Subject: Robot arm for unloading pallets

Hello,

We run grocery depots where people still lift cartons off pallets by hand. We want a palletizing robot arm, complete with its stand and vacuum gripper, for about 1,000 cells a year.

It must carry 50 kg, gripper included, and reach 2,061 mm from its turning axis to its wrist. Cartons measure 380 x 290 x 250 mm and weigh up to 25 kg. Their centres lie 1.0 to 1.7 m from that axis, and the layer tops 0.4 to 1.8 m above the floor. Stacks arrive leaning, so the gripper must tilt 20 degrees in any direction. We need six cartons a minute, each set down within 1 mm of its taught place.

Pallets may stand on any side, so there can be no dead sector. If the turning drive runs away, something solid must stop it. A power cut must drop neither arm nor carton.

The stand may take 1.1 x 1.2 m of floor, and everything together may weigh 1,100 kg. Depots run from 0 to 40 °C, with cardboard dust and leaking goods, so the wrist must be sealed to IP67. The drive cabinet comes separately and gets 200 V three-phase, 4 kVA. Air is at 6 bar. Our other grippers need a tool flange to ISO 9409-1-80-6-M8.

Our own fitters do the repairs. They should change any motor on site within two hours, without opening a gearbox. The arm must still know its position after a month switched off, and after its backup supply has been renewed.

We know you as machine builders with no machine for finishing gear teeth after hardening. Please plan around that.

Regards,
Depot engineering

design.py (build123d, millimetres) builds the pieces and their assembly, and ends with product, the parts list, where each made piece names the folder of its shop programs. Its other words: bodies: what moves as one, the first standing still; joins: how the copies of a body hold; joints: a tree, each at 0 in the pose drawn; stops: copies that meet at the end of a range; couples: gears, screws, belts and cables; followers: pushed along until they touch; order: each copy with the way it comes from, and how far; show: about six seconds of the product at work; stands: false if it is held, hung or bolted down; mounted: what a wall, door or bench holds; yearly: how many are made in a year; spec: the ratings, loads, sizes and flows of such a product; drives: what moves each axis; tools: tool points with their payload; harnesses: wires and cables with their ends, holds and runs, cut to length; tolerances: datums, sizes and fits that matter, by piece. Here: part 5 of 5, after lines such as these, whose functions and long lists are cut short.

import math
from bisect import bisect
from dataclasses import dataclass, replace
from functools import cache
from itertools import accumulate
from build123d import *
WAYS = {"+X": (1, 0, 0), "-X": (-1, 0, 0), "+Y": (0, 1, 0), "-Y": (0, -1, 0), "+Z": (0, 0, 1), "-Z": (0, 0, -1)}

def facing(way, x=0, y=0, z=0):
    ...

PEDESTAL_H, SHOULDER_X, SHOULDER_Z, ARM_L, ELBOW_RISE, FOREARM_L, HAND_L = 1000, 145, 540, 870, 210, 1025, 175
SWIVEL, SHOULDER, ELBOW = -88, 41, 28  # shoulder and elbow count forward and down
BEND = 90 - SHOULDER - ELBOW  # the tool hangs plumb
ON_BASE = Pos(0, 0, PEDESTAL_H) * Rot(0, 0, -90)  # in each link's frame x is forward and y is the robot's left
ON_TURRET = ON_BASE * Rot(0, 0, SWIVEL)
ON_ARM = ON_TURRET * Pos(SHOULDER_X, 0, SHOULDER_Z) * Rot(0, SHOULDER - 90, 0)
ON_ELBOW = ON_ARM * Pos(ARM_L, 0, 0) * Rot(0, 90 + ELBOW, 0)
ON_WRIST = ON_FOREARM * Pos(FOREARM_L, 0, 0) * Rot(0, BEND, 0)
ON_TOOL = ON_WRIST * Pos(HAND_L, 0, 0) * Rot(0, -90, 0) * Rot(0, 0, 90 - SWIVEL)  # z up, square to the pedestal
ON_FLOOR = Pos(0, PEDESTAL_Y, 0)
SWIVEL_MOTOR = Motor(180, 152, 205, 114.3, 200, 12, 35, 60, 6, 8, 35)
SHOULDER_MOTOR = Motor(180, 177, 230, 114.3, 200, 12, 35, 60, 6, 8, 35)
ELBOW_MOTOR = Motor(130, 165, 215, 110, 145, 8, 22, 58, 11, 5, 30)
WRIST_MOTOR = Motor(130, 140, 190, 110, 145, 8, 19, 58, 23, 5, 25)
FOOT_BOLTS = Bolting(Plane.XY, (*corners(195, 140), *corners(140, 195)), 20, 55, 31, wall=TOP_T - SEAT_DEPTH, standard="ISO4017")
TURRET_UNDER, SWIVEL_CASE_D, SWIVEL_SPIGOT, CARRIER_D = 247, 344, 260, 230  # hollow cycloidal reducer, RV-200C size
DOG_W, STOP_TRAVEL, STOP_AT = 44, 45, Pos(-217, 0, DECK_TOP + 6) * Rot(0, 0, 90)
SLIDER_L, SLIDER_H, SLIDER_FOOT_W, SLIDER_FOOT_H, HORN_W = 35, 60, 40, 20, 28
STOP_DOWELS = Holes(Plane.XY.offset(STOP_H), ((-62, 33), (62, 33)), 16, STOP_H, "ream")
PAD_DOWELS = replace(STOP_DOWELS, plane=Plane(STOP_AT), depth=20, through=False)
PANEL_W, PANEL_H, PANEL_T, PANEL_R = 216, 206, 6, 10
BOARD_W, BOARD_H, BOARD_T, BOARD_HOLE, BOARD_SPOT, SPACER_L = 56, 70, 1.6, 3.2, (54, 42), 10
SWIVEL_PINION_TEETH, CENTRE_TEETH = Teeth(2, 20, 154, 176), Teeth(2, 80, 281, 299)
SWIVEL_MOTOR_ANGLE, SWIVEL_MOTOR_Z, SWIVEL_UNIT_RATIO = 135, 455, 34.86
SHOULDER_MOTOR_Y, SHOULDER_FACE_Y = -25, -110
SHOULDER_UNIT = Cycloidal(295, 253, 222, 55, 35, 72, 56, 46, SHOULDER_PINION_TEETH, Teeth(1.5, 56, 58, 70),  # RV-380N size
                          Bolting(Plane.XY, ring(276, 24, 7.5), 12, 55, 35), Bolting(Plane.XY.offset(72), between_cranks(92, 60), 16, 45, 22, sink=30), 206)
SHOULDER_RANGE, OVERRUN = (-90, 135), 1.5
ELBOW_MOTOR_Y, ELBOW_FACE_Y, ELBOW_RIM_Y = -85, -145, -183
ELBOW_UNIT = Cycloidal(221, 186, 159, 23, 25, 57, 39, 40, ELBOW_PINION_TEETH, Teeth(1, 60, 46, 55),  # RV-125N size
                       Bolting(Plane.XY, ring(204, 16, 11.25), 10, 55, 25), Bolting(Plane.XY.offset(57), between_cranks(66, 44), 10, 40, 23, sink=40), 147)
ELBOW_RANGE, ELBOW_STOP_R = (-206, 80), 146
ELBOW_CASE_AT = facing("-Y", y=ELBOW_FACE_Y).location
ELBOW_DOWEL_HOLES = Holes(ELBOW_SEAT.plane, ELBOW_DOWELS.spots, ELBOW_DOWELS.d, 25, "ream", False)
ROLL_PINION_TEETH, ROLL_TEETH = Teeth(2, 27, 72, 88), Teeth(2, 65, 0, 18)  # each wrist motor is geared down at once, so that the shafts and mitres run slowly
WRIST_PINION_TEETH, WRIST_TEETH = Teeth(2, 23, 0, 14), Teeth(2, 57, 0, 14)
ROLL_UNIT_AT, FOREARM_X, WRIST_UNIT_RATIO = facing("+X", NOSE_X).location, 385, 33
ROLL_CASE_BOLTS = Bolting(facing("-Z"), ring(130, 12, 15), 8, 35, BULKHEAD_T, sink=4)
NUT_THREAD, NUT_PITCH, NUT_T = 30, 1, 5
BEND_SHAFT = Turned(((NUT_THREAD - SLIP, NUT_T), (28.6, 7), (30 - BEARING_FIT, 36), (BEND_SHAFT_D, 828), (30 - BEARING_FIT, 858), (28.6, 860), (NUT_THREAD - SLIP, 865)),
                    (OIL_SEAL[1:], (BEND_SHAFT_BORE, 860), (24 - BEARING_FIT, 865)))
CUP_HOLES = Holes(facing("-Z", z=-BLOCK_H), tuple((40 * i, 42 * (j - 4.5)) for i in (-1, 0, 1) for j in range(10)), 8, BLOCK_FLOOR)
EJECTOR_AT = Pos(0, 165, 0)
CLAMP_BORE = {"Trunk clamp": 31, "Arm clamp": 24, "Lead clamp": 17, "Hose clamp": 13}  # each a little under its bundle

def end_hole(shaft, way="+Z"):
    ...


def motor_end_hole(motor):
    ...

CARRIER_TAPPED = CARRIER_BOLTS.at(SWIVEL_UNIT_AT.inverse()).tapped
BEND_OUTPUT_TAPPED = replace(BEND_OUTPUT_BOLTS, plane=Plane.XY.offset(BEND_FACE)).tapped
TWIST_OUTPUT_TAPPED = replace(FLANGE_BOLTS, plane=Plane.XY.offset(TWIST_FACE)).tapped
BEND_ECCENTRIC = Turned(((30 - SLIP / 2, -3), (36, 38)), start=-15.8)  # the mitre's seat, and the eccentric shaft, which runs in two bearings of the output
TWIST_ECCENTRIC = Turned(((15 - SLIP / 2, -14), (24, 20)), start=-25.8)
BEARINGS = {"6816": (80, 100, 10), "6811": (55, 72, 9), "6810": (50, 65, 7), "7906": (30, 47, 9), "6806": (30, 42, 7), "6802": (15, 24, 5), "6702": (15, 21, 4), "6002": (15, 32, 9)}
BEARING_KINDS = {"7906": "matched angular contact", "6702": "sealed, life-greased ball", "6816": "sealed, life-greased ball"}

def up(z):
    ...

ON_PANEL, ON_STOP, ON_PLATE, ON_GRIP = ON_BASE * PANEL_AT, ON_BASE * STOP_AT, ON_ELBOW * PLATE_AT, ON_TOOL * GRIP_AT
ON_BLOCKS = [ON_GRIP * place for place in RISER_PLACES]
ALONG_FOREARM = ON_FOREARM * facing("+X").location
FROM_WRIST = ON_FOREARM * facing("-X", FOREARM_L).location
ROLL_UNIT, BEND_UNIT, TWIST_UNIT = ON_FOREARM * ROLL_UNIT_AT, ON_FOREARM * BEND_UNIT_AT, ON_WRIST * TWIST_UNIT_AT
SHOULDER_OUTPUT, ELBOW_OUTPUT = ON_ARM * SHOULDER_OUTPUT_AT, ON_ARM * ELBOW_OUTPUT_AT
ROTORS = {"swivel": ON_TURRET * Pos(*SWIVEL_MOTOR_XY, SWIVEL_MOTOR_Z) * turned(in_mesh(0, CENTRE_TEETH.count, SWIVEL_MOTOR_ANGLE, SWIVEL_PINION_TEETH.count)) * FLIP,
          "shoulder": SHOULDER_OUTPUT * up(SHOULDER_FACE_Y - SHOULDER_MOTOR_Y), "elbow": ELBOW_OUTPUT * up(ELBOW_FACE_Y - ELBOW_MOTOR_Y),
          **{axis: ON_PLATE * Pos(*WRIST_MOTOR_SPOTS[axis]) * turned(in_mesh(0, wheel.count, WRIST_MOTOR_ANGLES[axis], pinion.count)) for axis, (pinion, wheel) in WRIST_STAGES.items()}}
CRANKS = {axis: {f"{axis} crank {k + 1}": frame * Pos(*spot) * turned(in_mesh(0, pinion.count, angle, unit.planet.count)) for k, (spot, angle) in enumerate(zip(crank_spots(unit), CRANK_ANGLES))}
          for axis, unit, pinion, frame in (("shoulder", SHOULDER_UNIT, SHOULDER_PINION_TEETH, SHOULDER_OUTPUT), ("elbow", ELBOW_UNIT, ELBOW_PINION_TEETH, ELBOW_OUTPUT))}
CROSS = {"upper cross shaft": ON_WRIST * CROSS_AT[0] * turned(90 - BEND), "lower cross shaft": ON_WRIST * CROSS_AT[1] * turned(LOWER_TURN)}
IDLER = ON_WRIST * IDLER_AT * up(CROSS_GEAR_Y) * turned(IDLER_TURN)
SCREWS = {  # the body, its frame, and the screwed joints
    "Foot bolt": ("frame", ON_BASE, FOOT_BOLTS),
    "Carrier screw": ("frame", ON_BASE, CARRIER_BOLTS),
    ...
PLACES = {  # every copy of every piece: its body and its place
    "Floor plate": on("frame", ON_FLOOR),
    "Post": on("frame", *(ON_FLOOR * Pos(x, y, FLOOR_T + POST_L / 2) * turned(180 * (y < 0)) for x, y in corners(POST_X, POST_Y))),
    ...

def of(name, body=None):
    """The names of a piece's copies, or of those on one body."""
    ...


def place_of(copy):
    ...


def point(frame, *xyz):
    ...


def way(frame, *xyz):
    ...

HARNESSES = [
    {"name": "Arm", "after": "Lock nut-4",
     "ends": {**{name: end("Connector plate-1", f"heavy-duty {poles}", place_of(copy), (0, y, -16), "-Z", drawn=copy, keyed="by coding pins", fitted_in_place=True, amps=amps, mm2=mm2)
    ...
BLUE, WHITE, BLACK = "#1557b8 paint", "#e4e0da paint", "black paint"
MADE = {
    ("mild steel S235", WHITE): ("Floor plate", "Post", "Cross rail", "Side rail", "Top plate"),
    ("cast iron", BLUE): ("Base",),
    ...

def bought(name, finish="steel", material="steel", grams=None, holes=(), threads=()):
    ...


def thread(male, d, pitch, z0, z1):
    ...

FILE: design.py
def servo(name, rating, motor, kilos):
    title = f"robot AC servo motor 200 V, {rating} continuous at standstill, 5000 rpm top speed, with 24 V brake and absolute encoder"
    return {f"{name} motor": bought(title, BLACK, grams=750 * kilos), f"{name} rotor": bought(title, grams=250 * kilos, holes=[motor_end_hole(motor)])}


def unit(title, parts):
    return {name: bought(title, finish, grams=grams, holes=holes) for name, (grams, finish, *holes) in parts.items()}


RUBBER = {"finish": "black rubber", "material": "rubber NBR"}
PIECES = {
    **{name: {"folder": name.lower().replace(" ", "_"), "material": material, "finish": finish} for (material, finish), names in MADE.items() for name in names},
    **servo("Swivel", "18.6 N m", SWIVEL_MOTOR, 20), **servo("Shoulder", "23.5 N m", SHOULDER_MOTOR, 24),
    **servo("Elbow", "11.5 N m", ELBOW_MOTOR, 11), **servo("Wrist", "5.4 N m", WRIST_MOTOR, 7.5),
    **unit("hollow cycloidal reducer RV-200C size, ratio 34.86, with centre gear",
           {"Swivel case": (20000, BLUE), "Swivel carrier": (26000, "steel", CARRIER_TAPPED), "Centre gear": (3300, "steel")}),

    **unit("cycloidal reducer RV-380N size, ratio 162",
           {"Shoulder case": (14500, "steel"), "Shoulder carrier": (26500, "steel", SHOULDER_UNIT.output_bolts.tapped), "Shoulder crank": (1000, "steel")}),
    **unit("cycloidal reducer RV-125N size, ratio 121", {"Elbow case": (4600, BLUE), "Elbow carrier": (8400, "steel", ELBOW_UNIT.output_bolts.tapped), "Elbow crank": (300, "steel")}),
    # The wrist's three reducers are built to the robot maker's order. They have one stage, with a central eccentric: no spur gears and no cup add to their length.
    # Bend: two discs 10 wide on a 114 pin circle, between flanges of 13 and 23 that carry the main bearings. Twist: discs 8 wide on 98, flanges of 12 and 17
    **unit(f"hollow cycloidal reducer 160 x 75, ratio {WRIST_UNIT_RATIO}", {"Roll case": (4800, BLUE, ROLL_CASE_BOLTS.tapped), "Roll output": (3000, "steel"), "Roll input": (1000, "steel")}),
    **unit(f"single-stage cycloidal reducer 160 x 56 with main bearings and input shaft, ratio {WRIST_UNIT_RATIO}",
           {"Bend case": (2200, "steel"), "Bend output": (3100, "steel", BEND_OUTPUT_TAPPED), "Bend input": (450, "steel", end_hole(BEND_ECCENTRIC, "-Z"))}),
    **unit(f"single-stage cycloidal reducer 138 x 45 with main bearings and input shaft, ratio {WRIST_UNIT_RATIO}",
           {"Twist case": (1500, BLUE), "Twist output": (1750, "steel", TWIST_OUTPUT_TAPPED), "Twist input": (160, "steel", end_hole(TWIST_ECCENTRIC, "-Z"))}),
    **{f"{side} ring {name}": {"bought": f"BEARING {name}"} if name in ("6802", "6002") else bought("{} bearing {} {}x{}x{}".format(BEARING_KINDS.get(name, "ball"), name, *size))
       for name, size in BEARINGS.items() for side in ("Inner", "Outer")},
    **{name: {"bought": f"{joint.standard} M{joint.size}x{joint.length}"} for name, (_, _, joint, *_) in SCREWS.items()},
    "End screw": {"bought": "ISO4762 M5x10"}, "End washer": bought("thick washer 5.3x19x2"), "Pinion washer": bought("thick washer 5.3x28x2"), "Foot washer": {"bought": "ISO7089 M20"},
    "Foot dowel": {"bought": "ISO2338 12x30"}, "Plate dowel": {"bought": "ISO2338 8x24"}, "Gripper dowel": {"bought": "ISO2338 8x40"},
    "Hub dowel": {"bought": "ISO2338 10x24"}, "Rim dowel": {"bought": "ISO2338 6x20"}, "Stop dowel": bought("hardened dowel pin ISO 8734 16x40"),
    "Elbow dowel": bought("hardened dowel pin 10x40 with a diamond head"), "Tool dowel": bought("hardened dowel pin 8x16 with a diamond head"),
    "Key": bought("parallel key DIN 6885 B 5x5x10"), "Shim 15": bought("shim washer 15x19x1"), "Shim 30": bought("shim washer 30x34x1"), "Shim 37": bought("shim washer 37x47x0.5"),
    "Mitre washer": bought("thick washer 5.3x36x2"), "Spacer ring": bought("spacer ring 15x19x4"), "Hub washer": {"bought": "ISO7089 M8"},
    "Needle bearing": bought("needle roller bearing NK 45/20 45x55x20", grams=85),
    "Wave spring": {**bought("wave spring for a 42 mm bearing, 4 free, 90 N at 2", material="spring steel"), "flexible": True},
    # The elbow's gear case turns over, so it has no breather, and its pressure rises as the oil warms. The roll reducer is ordered with a pressure seal too
    "Motor seal": bought("pressure lip seal 25x40x7 FKM, 1 bar", "black rubber", "rubber FKM"), "Root seal": bought("pressure lip seal 34x62x10, 1 bar", **RUBBER),
    "Oil seal": bought("pressure lip seal 17x24x5, 1 bar", **RUBBER),
    "Shaft seal": bought("lip seal 34x44x7", **RUBBER), "Circlip": {**bought("circlip DIN 471 55x2", "black steel", "spring steel"), "flexible": True},
    **{name: bought(f"O-ring {name.split()[-1]}x2 NBR", **RUBBER) for name in PLACES if name.startswith("O ring")},
    "Tube seal": bought("lip seal 70x90x10", **RUBBER), "Pinion seal": bought("lip seal 52x72x8 FKM", "black rubber", "rubber FKM"), "Elbow seal": bought("lip seal 35x52x7", **RUBBER),
    "Cheek seal": bought("lip seal 50x62x5", **RUBBER), "Front cap": bought("rubber-covered end cap seal 75x7", BLUE, "rubber NBR"), "Fieldbus cap": bought("blanking plug 12", **RUBBER),
    **{name: bought("sealing screw plug M10", "zinc steel", threads=[thread(True, 10, 1.5, 0, -8)]) for name in ("Grease plug", "Oil plug")},
    "Port plug": bought("sealing screw plug M6", "zinc steel", threads=[thread(True, 6, 1, 0, -6)]),
    "Stop sleeve": bought("urethane sleeve 30x54x20", "black rubber", "TPU"), "Stop pad": bought("urethane plug 22 with a 28x3 head", "black rubber", "TPU"),
    "Tube bush": bought("tube end bush 62 with rounded mouth", "black plastic", "PA6"), "Earth bar": bought("earth bar, 8 terminals to 10 mm2", "brass", "brass"),
    "Earth washer": bought("serrated contact washer M6", "zinc steel"), "Battery clip": {**bought("spring clip for a battery pack", "zinc steel", "spring steel"), "flexible": True},
    "Buffer": bought("urethane buffer 36x15 with M10 stud", "black rubber", "TPU", 45, threads=[thread(True, 10, 1.5, 0, -14)]),
    "Corner guard": bought("self-adhesive corner guard 60", "#f08a24 plastic", "TPE"),
    "Base socket": bought("heavy-duty panel socket size 16 B with frame for four crimp modules", "grey paint", "aluminium", 260),
    "User socket": bought("round panel socket M17 8-pole, M20 bush", "nickel", "brass", 45, threads=[thread(True, 20, 1.5, 0, -16)]),
    "Air union": bought("bulkhead union PT3/8 with push-in fitting, M20 bush", "nickel", "brass", 55, threads=[thread(True, 20, 1.5, 0, -16)]),
    "Lock nut": bought("gland lock nut M20x1.5", "nickel", "brass", threads=[thread(False, 20, 1.5, 0, 5)]),
    "Board spacer": bought("hexagon spacer M3x10 male-female", "brass", "brass", threads=[thread(True, 3, 0.5, 0, -PANEL_T), thread(False, 3, 0.5, SPACER_L, 3)]),
    "Battery": bought("primary lithium battery pack 3.6 V, cased, with fuse and lead", "black plastic", "ABS", 60),
    **{name: bought(f"hinged cable clamp {hole} mm", "black plastic", "PA6") for name, hole in CLAMP_BORE.items()},
    "Suction cup": bought("bellows suction cup 32 with push-in nipple and restrictor", "#1c7a5a rubber", "TPU", 4),
    "Ejector": bought("multi-stage vacuum ejector with non-return valve, silencer and a blow-off port with check valve", "#1d2a78 plastic", "PA6", 320),
    "Valve": bought("5/2 solenoid valve 24 V 2 W, monostable, with two outlets on each port", "grey plastic", "aluminium", 220),
    "Vacuum switch": bought("digital vacuum switch 24 V", "light grey plastic", "ABS", 60),
    "Carton": {**bought("shipping carton 380x290x250", "#c9955f paint", "card", 420), "prop": True}}
PIECES["Retainer screw"]["bought"] += " with thread lock"
PIECES["Ring nut"]["threads"] = [thread(False, NUT_THREAD, NUT_PITCH, 0, NUT_T)]
PIECES["Bend shaft"]["threads"] = [thread(True, NUT_THREAD, NUT_PITCH, z, z + NUT_T) for z in (0, BEND_SHAFT.end - NUT_T)]


# ---------------------------------------------------------------- motion
def hinge(name, parent, frame, moves=None, travel=None, now=0):
    return {"name": name, "type": "hinge", "on": parent, "moves": moves or name, "at": point(frame), "axis": way(frame), **({"range": [end - now for end in travel]} if travel else {})}


def couple(follows, drive, ratio, follower, driver, inside=False):
    return {"follows": follows, "drive": drive, "ratio": ratio, "between": [follower, driver], **({"unit": True} if inside else {})}


def first_stage(unit):
    """Turns of the pinion for one of a crank: the spur stage, and the carrier's own turn."""
    return -unit.planet.count / unit.pinion.count - 1 / unit.pins


ACROSS = facing("+Y").location
JOINTS = [
    hinge("swivel", "frame", ON_TURRET * up(TURRET_UNDER), "turret", (-180, 180), SWIVEL),
    hinge("shoulder", "turret", ON_ARM * ACROSS * up(SHOULDER_FACE_Y), "lower arm", SHOULDER_RANGE, SHOULDER),
    hinge("elbow", "lower arm", ON_ELBOW * ACROSS * up(ELBOW_FACE_Y), "upper arm", ELBOW_RANGE, ELBOW),
    hinge("roll", "upper arm", ROLL_UNIT, "forearm", (-360, 360)),
    hinge("bend", "forearm", ON_WRIST * ACROSS, "wrist", (-125, 125), BEND),
    hinge("twist", "wrist", TWIST_UNIT, "tool", (-360, 360)),
    {**hinge("swivel stop", "frame", ON_STOP * facing("+X", z=SLIDER_FOOT_H / 2).location, travel=(-STOP_TRAVEL, STOP_TRAVEL)), "type": "slide"},
    hinge("centre gear", "turret", ON_TURRET * up(CENTRE_TEETH.start)),
    *(hinge(f"{axis} rotor", "turret" if axis in ("swivel", "shoulder") else "upper arm", place) for axis, place in ROTORS.items()),
    *(hinge(name, "lower arm", place) for cranks in CRANKS.values() for name, place in cranks.items()),
    hinge("roll input", "upper arm", ROLL_UNIT), hinge("bend shaft", "forearm", FROM_WRIST), hinge("twist shaft", "forearm", FROM_WRIST), hinge("bend input", "forearm", BEND_UNIT),
    *(hinge(name, "wrist", place) for name, place in CROSS.items()), hinge("idler", "wrist", IDLER), hinge("twist input", "wrist", TWIST_UNIT)]
# The wrist's shafts pass through the roll and bend axes, so the bend motor also turns with roll, and the twist motor with roll and bend; each follows its own axis only
COUPLES = [
    couple("centre gear", "swivel", -SWIVEL_UNIT_RATIO, "Centre gear-1", "Swivel carrier-1", True),
    couple("swivel rotor", "centre gear", CENTRE_TEETH.count / SWIVEL_PINION_TEETH.count, "Swivel pinion-1", "Centre gear-1"),
    *(couple(name, "shoulder", SHOULDER_UNIT.pins, copy, "Shoulder carrier-1", True) for name, copy in zip(CRANKS["shoulder"], of("Shoulder crank"))),
    couple("shoulder rotor", "shoulder crank 1", first_stage(SHOULDER_UNIT), "Shoulder pinion-1", "Shoulder crank-1"),
    *(couple(name, "elbow", -ELBOW_UNIT.pins, copy, "Elbow case-1", True) for name, copy in zip(CRANKS["elbow"], of("Elbow crank"))),
    couple("elbow rotor", "elbow crank 1", first_stage(ELBOW_UNIT), "Elbow pinion-1", "Elbow crank-1"),
    couple("roll input", "roll", -WRIST_UNIT_RATIO, "Roll input-1", "Roll output-1", True),
    couple("roll rotor", "roll input", -ROLL_TEETH.count / ROLL_PINION_TEETH.count, "Roll pinion-1", "Roll wheel-1"),
    couple("bend input", "bend", WRIST_UNIT_RATIO, "Bend input-1", "Bend output-1", True),
    couple("bend shaft", "bend input", -1, "Bend mitre-1", "Bend mitre-2"),
    couple("bend rotor", "bend shaft", WRIST_TEETH.count / WRIST_PINION_TEETH.count, "Wrist pinion-1", "Bend wheel-1"),
    couple("twist input", "twist", -WRIST_UNIT_RATIO, "Twist input-1", "Twist output-1", True),
    couple("lower cross shaft", "twist input", -1, "Twist mitre-3", "Twist mitre-4"),
    couple("idler", "lower cross shaft", -1, "Idler gear-1", "Cross gear-2"),
    couple("upper cross shaft", "idler", -1, "Cross gear-1", "Idler gear-1"),
    couple("twist shaft", "upper cross shaft", -1, "Twist mitre-1", "Twist mitre-2"),
    couple("twist rotor", "twist shaft", WRIST_TEETH.count / WRIST_PINION_TEETH.count, "Wrist pinion-2", "Twist wheel-1")]
FOLLOWERS = [{"joint": "swivel stop", "between": ["Stop slider-1", "Turret-1"], "pushed": True}]
STOPS = [{"joint": "swivel stop", "at": side * STOP_TRAVEL, "between": ["Stop slider-1", pad]} for side, pad in zip((1, -1), of("Stop pad"))]
# The controller ends every range; swivel, shoulder and elbow meet their stops just beyond. The rated 50 kg include the gripper.
# At full axis speed the motors turn at 4180, 4810, 3590, 3310, 3410 and 4910 rpm.
DRIVES = [  # motor torque x ratio x efficiency, or what the reducer allows if that is less
    {"joint": "swivel", "by": ["Swivel motor-1", "Swivel rotor-1"], "rated": 1900, "peak": 4600, "speed": 180, "brake": True},
    {"joint": "shoulder", "by": ["Shoulder motor-1", "Shoulder rotor-1"], "rated": 3230, "peak": 7600, "speed": 178, "brake": True},
    {"joint": "elbow", "by": ["Elbow motor-1", "Elbow rotor-1"], "rated": 1180, "peak": 2950, "speed": 178, "brake": True},
    {"joint": "roll", "by": ["Wrist motor-1", "Wrist rotor-1"], "rated": 320, "peak": 800, "speed": 250, "brake": True},
    {"joint": "bend", "by": ["Wrist motor-2", "Wrist rotor-2"], "rated": 268, "peak": 675, "speed": 250, "brake": True, "with": "roll"},
    {"joint": "twist", "by": ["Wrist motor-3", "Wrist rotor-3"], "rated": 153, "peak": 395, "speed": 360, "brake": True, "with": "bend"}]  # and with roll
BODIES = {body: [copy for name in PLACES for copy in of(name, body)] for body in ("frame", *(joint["moves"] for joint in JOINTS))}


def pressed(name, *seats):
    return [[copy, seat, "press"] for copy, seat in zip(of(name), seats)]


# Gear cover, motor plate, cartridges, end caps and the rear spacer tube are bedded in liquid gasket, round every screw hole
JOINS = [  # the pedestal has MAG fillet welds
    *([post, plate, "weld"] for post in of("Post") for plate in ("Floor plate-1", "Top plate-1")),
    *([rail, f"Post-{k}", "weld"] for name, ends in (("Cross rail", ((3, 4), (1, 2))), ("Side rail", ((2, 3), (1, 4)))) for rail, posts in zip(of(name), ends * 2) for k in posts),
    *([rail, "Top plate-1", "weld"] for name in ("Cross rail", "Side rail") for rail in of(name)[2:]),
    ["Stop sleeve-1", "Stop pin-1", "glue"], *([tube, "Stop block-1", "weld"] for tube in of("Crush tube")), ["Battery-1", "Battery clip-1", "clamp"], ["Fieldbus cap-1", "Connector plate-1", "snap"],
    *([guard, "Top plate-1", "glue"] for guard in of("Corner guard")),
    *pressed("Foot dowel", "Top plate-1", "Top plate-1"), *pressed("Plate dowel", "Elbow housing-1", "Elbow housing-1"), *pressed("Tool dowel", "Adapter-1"),
    *pressed("Hub dowel", "Bend output-1", "Bend output-1"), *pressed("Rim dowel", "Tilting housing-1", "Tilting housing-1"),
    *pressed("Elbow dowel", "Elbow housing-1", "Elbow housing-1"), *pressed("Stop dowel", "Base-1", "Base-1"), *pressed("Stop pad", *of("Crush tube")),
    *pressed("Gripper dowel", "Adapter-1", "Adapter-1"), *pressed("Tube bush", "Cable tube-1", "Cable tube-1"), *pressed("Motor seal", *of("Wrist motor")),
    *pressed("Tube seal", "Turret-1"), *pressed("Pinion seal", "Turret-1", "Turret-1"), *pressed("Elbow seal", "Elbow housing-1"),
    *pressed("Cheek seal", "Forearm-1"), *pressed("Front cap", "Forearm-1"), *pressed("Shaft seal", "Forearm-1"), *pressed("Root seal", "Forearm-1"), *pressed("Oil seal", "Bend shaft-1"),
    *pressed("Idler pin", "Tilting housing-1"), *pressed("Stop pin", "Lower arm-1"),  # these, and the pressed outer rings, also get retaining compound
    *([mitre, shaft, "press"] for mitre, shaft in zip(of("Twist mitre")[1:], of("Cross shaft"))), *pressed("Cross gear", *of("Cross shaft")),  # lightly, on k5 journals; the keys carry the torque
    *pressed("Needle bearing", "Turret-1"), *pressed("Inner ring 6816", "Centre gear-1"), *pressed("Inner ring 6811", "Roll wheel-1"), *pressed("Outer ring 6810", "Forearm-1"),
    *pressed("Outer ring 6802", "Bend shaft-1"), *pressed("Inner ring 6002", "Cross shaft-1", "Cross shaft-1", "Cross shaft-2", "Cross shaft-2"), ["Outer ring 6002-5", "Idler gear-1", "press"],
    *([cup, f"Suction block-{k // len(CUP_HOLES.spots) + 1}", "snap"] for k, cup in enumerate(of("Suction cup")))]


def true_to(zone, holes, *registers):
    """Dowel holes that lie within that zone, square to the joint face: blind holes start on it, and through holes end on it."""
    return {"datums": [point(holes.places[0], 0, -holes.d / 2 - 2, -holes.depth * holes.through), *registers],
            "features": [{"at": point(place, 0, 0, -holes.depth / 2), "size": "H7", "position": zone} for place in holes.places]}


# Both of the swivel stop's dowels bear its blow, and a spare block must fit any base. The elbow and bend reducers are ordered with their dowel holes within 0.03
TOLERANCES = {"Base": true_to(0.02, PAD_DOWELS), "Stop block": true_to(0.02, STOP_DOWELS),
              "Elbow housing": true_to(0.03, ELBOW_DOWEL_HOLES, point(ELBOW_CASE_AT, ELBOW_UNIT.spigot / 2, 0, -10))}


# ---------------------------------------------------------------- order of assembly
def put(names, travel=60, frame=None, side="+Z"):
    """A step: the copies come from that side of a frame, which is the first copy's own unless another is given."""
    names = [names] if isinstance(names, str) else names
    return {"put": names, "from": way(frame or place_of(names[0]), *WAYS[side]), "travel": travel}


def each(names, travel=60, frame=None, side="+Z"):
    return [put(name, travel, frame, side) for name in names]


def drive(name, part=slice(None)):
    return put(of(name)[part], SCREWS[name][2].length + 10)


def bearing(name, k=1):
    return [f"Outer ring {name}-{k}", f"Inner ring {name}-{k}"]


def end_clamp(body, k=0):
    return each(((of("End washer", body) or of("Pinion washer", body) or of("Mitre washer", body))[k], of("End screw", body)[k]), 15)


def group(name, first, *steps):
    return {"group": name, "steps": [{"put": [first]}, *steps]}


def motor_group(axis, name, k, seal, pinion, *fixing):
    return {"group": f"{axis} motor", "steps": [{"put": [f"{name} motor-{k}", f"{name} rotor-{k}"]}, *each((*[f"Motor seal-{k}"] * (name == "Wrist"), seal, pinion), 80, ROTORS[axis]), *fixing]}


def cartridge_group(k, body):
    frame, keys, shims = CROSS[body], of("Key", body), of("Shim 15", body)
    return group(body, f"Cross shaft-{k}", put(bearing("6002", 2 * k - 1), 30, frame, "-Z"), *each((f"Bearing spacer-{k}", f"Cartridge-{k}", bearing("6002", 2 * k))),
                 put(shims[0], 20, frame, "-Z"), put(shims[1], 20), put(keys, 10, side="+X"), put(f"Twist mitre-{k + 1}", 20, frame, "-Z"), put(f"Cross gear-{k}", 20),
                 *end_clamp(body), *end_clamp(body, 1))


def block_group(k):
    cups = len(CUP_HOLES.spots)
    return group(f"block {k + 1}", f"Suction block-{k + 1}", *(step for n in (2 * k, 2 * k + 1) for step in (put(f"End cap-{n + 1}"), drive("End cap screw", slice(4 * n, 4 * n + 4)))),
                 *each(of("Port plug", "tool")[2 * k:2 * k + 2], 20),
                 put(of("Suction cup")[k * cups:(k + 1) * cups], 20), put(f"O ring 24-{k + 1}", 20, side="-Z"), put(f"Ejector-{k + 1}"), drive("Ejector screw", slice(2 * k, 2 * k + 2)),
                 put(f"Riser-{k + 1}"), drive("Block screw", slice(4 * k, 4 * k + 4)))


def ports(k):
    return put([f"User socket-{k}", f"Air union-{k}"], 30), put(of("Lock nut")[2 * k - 2:2 * k], 20)


ORDER = [  # the cable clamps are shut, and the gear rooms filled, once the harness lies in place
    motor_group("swivel", "Swivel", 1, "O ring 114-1", "Swivel pinion-1", drive("Swivel pinion screw")),
    motor_group("shoulder", "Shoulder", 1, "O ring 114-2", "Shoulder pinion-1", drive("Shoulder pinion screw")),
    motor_group("elbow", "Elbow", 1, "O ring 110-1", "Elbow pinion-1", drive("Elbow pinion screw")),
    motor_group("roll", "Wrist", 1, "O ring 110-2", "Roll pinion-1", drive("Roll pinion screw")),
    motor_group("bend", "Wrist", 2, "O ring 110-3", "Wrist pinion-1", *end_clamp("bend rotor")),
    motor_group("twist", "Wrist", 3, "O ring 110-4", "Wrist pinion-2", *end_clamp("twist rotor")),
    *(cartridge_group(k + 1, body) for k, body in enumerate(CROSS)),
    group("idler", "Idler gear-1", put(bearing("6002", 5), 20, side="-Z")),
    {"group": "swivel reducer", "steps": [{"put": ["Swivel case-1", "Swivel carrier-1", "Centre gear-1"]}, put("O ring 260-1", 90), put("O ring 69-1", 20, side="-Z"), put(bearing("6816"))]},
    {"group": "shoulder reducer", "steps": [{"put": ["Shoulder case-1", "Shoulder carrier-1", *of("Shoulder crank")]}, put("O ring 253-1", 90), put("O ring 206-1")]},
    {"group": "elbow reducer", "steps": [{"put": ["Elbow case-1", "Elbow carrier-1", *of("Elbow crank")]}, put("O ring 186-1"), put("O ring 147-1")]},
    {"group": "roll reducer", "steps": [{"put": ["Roll case-1", "Roll output-1", "Roll input-1"]}, put("O ring 144-1"), put("O ring 102-1")]},
    {"group": "bend reducer", "steps": [{"put": ["Bend case-1", "Bend output-1", "Bend input-1"]}, put("O ring 124-1"),
                                        put("Bend mitre-2", 40, BEND_UNIT, "-Z"), *end_clamp("bend input")]},
    {"group": "twist reducer", "steps": [{"put": ["Twist case-1", "Twist output-1", "Twist input-1"]}, put("O ring 110-5"),
                                         put("Twist mitre-4", 40, side="-Z"), *end_clamp("twist input")]},
    group("bend shaft", "Bend shaft-1", put(bearing("6802"))),
    group("twist shaft", "Twist shaft-1", put("Shim 15-1", 30, ALONG_FOREARM), put("Key-5", 10, side="+X"), put("Twist mitre-1", 30, ALONG_FOREARM), *end_clamp("twist shaft")),
    group("forearm", "Forearm-1", *each(("Shaft seal-1", "Shim 37-1", bearing("7906", 1), bearing("7906", 2), "Bearing retainer-1"), 160, ALONG_FOREARM), put(of("Retainer screw"), 150),
          put(bearing("6810"), 120), put("@bend shaft", 700, ALONG_FOREARM, "-Z"), put("Root seal-1", 300),
          put("Shim 30-1", 130, ALONG_FOREARM), put("Key-3", 3.5, side="+X") | {"path": [[3.5 * v for v in way(ALONG_FOREARM, 1, 0, 0)], [130 * v for v in way(ALONG_FOREARM)]]},
          *each(("Bend mitre-1", "Ring nut-1"), 130, ALONG_FOREARM), put("@twist shaft", 1020, ALONG_FOREARM),
          *each(("Spacer tube-2", bearing("6702"), "Spacer tube-1"), 900, ALONG_FOREARM, "-Z"), put("Oil seal-1", 60, ALONG_FOREARM, "-Z"),
          put("Front cap-1"), put("Cheek seal-1", side="-Z"), *each(of("Grease plug", "forearm"), 20), put("Tilting housing-1", 250, side="+X"),
          put("@bend reducer", 100, BEND_UNIT), drive("Bend case screw"), put(of("Hub dowel") + of("Rim dowel"), 30, BEND_UNIT),
          put("Round cover-1"), put(of("Hub washer"), 20), drive("Cover hub screw"), drive("Cover rim screw"),
          put("Idler pin-1"), *each(("@upper cross shaft", "@lower cross shaft"), 90, IDLER), drive("Cartridge screw"), put("@idler", 40, IDLER), *end_clamp("wrist"),
          put("Gear cover-1"), drive("Gear cover screw"), *each(of("Port plug", "wrist"), 20),
          put("@twist reducer", 60, TWIST_UNIT), drive("Twist case screw"), put("Tool flange-1", side="-Z"), drive("Flange screw"),
          put("@roll reducer", 320, ROLL_UNIT, "-Z"), drive("Forearm screw")),
    group("roll wheel", "Roll wheel-1", *each((bearing("6811"), "Circlip-1"), 140), put("Key-1", 20, side="+X")),
    group("upper arm", "Elbow housing-1", put("@forearm", 260, ROLL_UNIT), drive("Roll case screw"),
          *each(("@roll wheel", "Wave spring-1", bearing("6806"), "Shim 30-2"), 260, ROLL_UNIT, "-Z"), put("Key-2", 20, side="+X"),
          *each(("Bend wheel-1", "Ring nut-2"), 90, ROLL_UNIT, "-Z"), put("Key-4", 20, side="+X"),
          *each(("Twist wheel-1", "Spacer ring-1", bearing("6802", 2)), 60, ROLL_UNIT, "-Z"), *end_clamp("twist shaft", 1),
          *each((of("Plate dowel"), "Motor plate-1"), 60, ROLL_UNIT, "-Z"), drive("Motor plate screw"),
          *each(("@roll motor", "@bend motor", "@twist motor"), 120, ROLL_UNIT, "-Z"), drive("Wrist motor screw"),
          put("Elbow seal-1", side="-Z"), put(of("Elbow dowel")), put("@elbow reducer", 100, ELBOW_OUTPUT), drive("Elbow case screw"), drive("Elbow spare screw")),
    group("turret", "Turret-1", *each(("Tube seal-1", "Needle bearing-1", "@swivel reducer"), 120, ON_TURRET, "-Z"), drive("Swivel case screw"), *each(of("Pinion seal"), side="-Z"),
          *each(of("Grease plug", "turret"), 20), *each(of("Buffer", "turret"), 30), drive("Turret spare screw", slice(2)), drive("Turret spare screw", slice(2, 4))),
    group("lower arm", "Lower arm-1", put("Stop pin-1"), put("Stop sleeve-1"), drive("Arm spare screw")),
    group("swivel stop", "Stop block-1", put(of("Crush tube"), 40, ON_STOP, "-Z"), *each(of("Stop pad"), 15), put("Stop slider-1", 70, side="-Z")),
    group("cable tube", "Cable tube-1", *each(of("Tube bush"), 30)),
    group("connector plate", "Connector plate-1", put(of("Base socket")), drive("Socket screw"), *ports(1), put("Fieldbus cap-1"), put("Earth bar-1"), drive("Earth bar screw"),
          put(of("Board spacer")), put("Battery board-1"), drive("Board screw"), put("Battery clip-1"), drive("Battery screw"), put("Battery-1")),
    group("robot", "Base-1", put(of("Stop dowel")), put("@swivel stop", 100, ON_BASE), drive("Stop screw"), put("@turret", 200, ON_BASE), drive("Carrier screw"),
          put("@cable tube", 350, ON_BASE, "-Z"), drive("Cable tube screw"), put("Earth washer-1"), drive("Earth screw"),
          put("Trunk clamp-1"), drive("Base clamp screw"), put("Trunk bracket-1", 120, side="-X"), put("Shoulder outrigger-1"), drive("Turret bracket screw"),
          put("Trunk clamp-2", 80, side="-X"), drive("Turret clamp screw"), put("Arm clamp-1"), drive("Shoulder clamp screw"), put("Lead clamp-1"), drive("Lead clamp screw"),
          put("@shoulder reducer", 120, SHOULDER_OUTPUT), drive("Shoulder case screw"), put("@lower arm", 160, SHOULDER_OUTPUT), drive("Hub screw"),
          put("@shoulder motor", 200, SHOULDER_OUTPUT, "-Z"), drive("Shoulder motor screw"), put("@swivel motor", 220, ON_BASE), drive("Swivel motor screw"),
          put("@upper arm", 80, ELBOW_OUTPUT, "-Z"), drive("Head screw"), put("@elbow motor", 260, ELBOW_OUTPUT, "-Z"), drive("Elbow motor screw"),
          *each(of("Grease plug", "lower arm") + of("Grease plug", "upper arm") + of("Oil plug"), 20),
          put(of("Arm clamp", "lower arm")), put(of("Cable guard"), 60, SHOULDER_OUTPUT), drive("Guard screw"),
          put("Elbow outrigger-1"), drive("Elbow bracket screw"), put("Arm clamp-4"), drive("Elbow clamp screw"), put("Arm clamp-5"), drive("Top clamp screw"),
          put("User bracket-1"), drive("User bracket screw"), *ports(2), put("@connector plate", 80, ON_PANEL), drive("Connector plate screw"),
          put("Glide plate-1"), drive("Glide plate screw")),
    block_group(0), block_group(1),
    {"put": ["Floor plate-1"]}, put(of("Post")), *each((of("Cross rail")[:2], of("Side rail")[:2], of("Cross rail")[2:], of("Side rail")[2:]), 650, ON_FLOOR), put("Top plate-1"),
    put(of("Corner guard")), put(of("Foot dowel"), 40, ON_FLOOR), put("@robot", 200, ON_FLOOR),
    *({"put": [copy], "path": [[0, 0, 70], point(ON_BASE * up(-PEDESTAL_H), 2 * x, 2 * y, 0)]} for name in ("Foot washer", "Foot bolt") for copy, (x, y) in zip(of(name), FOOT_BOLTS.spots)),
    group("gripper", "Gripper plate-1", *each(("@block 1", "@block 2"), 60, ON_TOOL, "-Z"), drive("Riser screw"), put("Valve-1"), drive("Valve screw"),
          put(of("Vacuum switch")), drive("Switch screw"), put("Hose clamp-2"), drive("Tool clamp screw"), put("Hood-1", 80), drive("Hood screw"), drive("Edge screw")),
    group("adapter", "Adapter-1", put("Tool dowel-1", 20, ON_TOOL), *each((of("Gripper dowel"), "Coupling plate-1"), 30, ON_TOOL, "-Z")),
    put("@adapter", 60, ON_TOOL, "-Z"), drive("Adapter screw"), put("@gripper", 100, ON_TOOL, "-Z"), drive("Gripper plate screw"),
    put("Hose clamp-1"), drive("Forearm clamp screw"), put("Hose clamp-3"), drive("User clamp screw"), put("Carton-1", side="-Z")]

product = {
    "name": "Six-axis depalletizing robot, 50 kg, on a pedestal, with vacuum gripper",
    "yearly": 1000,
    "pieces": PIECES, "bodies": BODIES, "joins": JOINS, "joints": JOINTS, "couples": COUPLES, "followers": FOLLOWERS, "stops": STOPS, "drives": DRIVES,
    "order": ORDER, "harnesses": HARNESSES, "tolerances": TOLERANCES,
    "tools": [{"on": "Tool flange-1", "at": point(ON_TOOL), "payload_kg": 50}],
    "stands": False, "mounted": ["Floor plate-1"],
    "show": [
        {"move": {"shoulder": -28, "elbow": 4, "bend": 24}, "seconds": 1},
        {"move": {"swivel": 90, "twist": 90}, "seconds": 1.2},
        {"move": {"shoulder": 8, "elbow": -12, "roll": 25, "bend": 8, "twist": 66}, "seconds": 1},
        {"move": {"shoulder": -28, "elbow": 4, "roll": 0, "bend": 24, "twist": 90}, "seconds": 1},
        {"move": {"swivel": 180, "twist": 180}, "seconds": 1},
        {"move": {"swivel": 0, "twist": 0}, "seconds": 1.8},
        {"move": {"shoulder": 0, "elbow": 0, "bend": 0}, "seconds": 1}],
    "spec": {"grams": 1000 * (550 + 420 + 17),
             "volts": 200, "watts": 4000, "mates": [["Tool flange-1", "PCD 80"]],  # 4 kVA, three-phase, at the controller
             "loads": [{"on": "Tool flange-1", "newtons": 500, "way": [0, 0, -1], "at": point(ON_TOOL)}],
             "flows": [{"of": "air", "bar": -0.6, "in": point(block * CUP_HOLES.places[14]), "out": point(block * EJECTOR_AT), "bore": 4} for block in ON_BLOCKS]}}
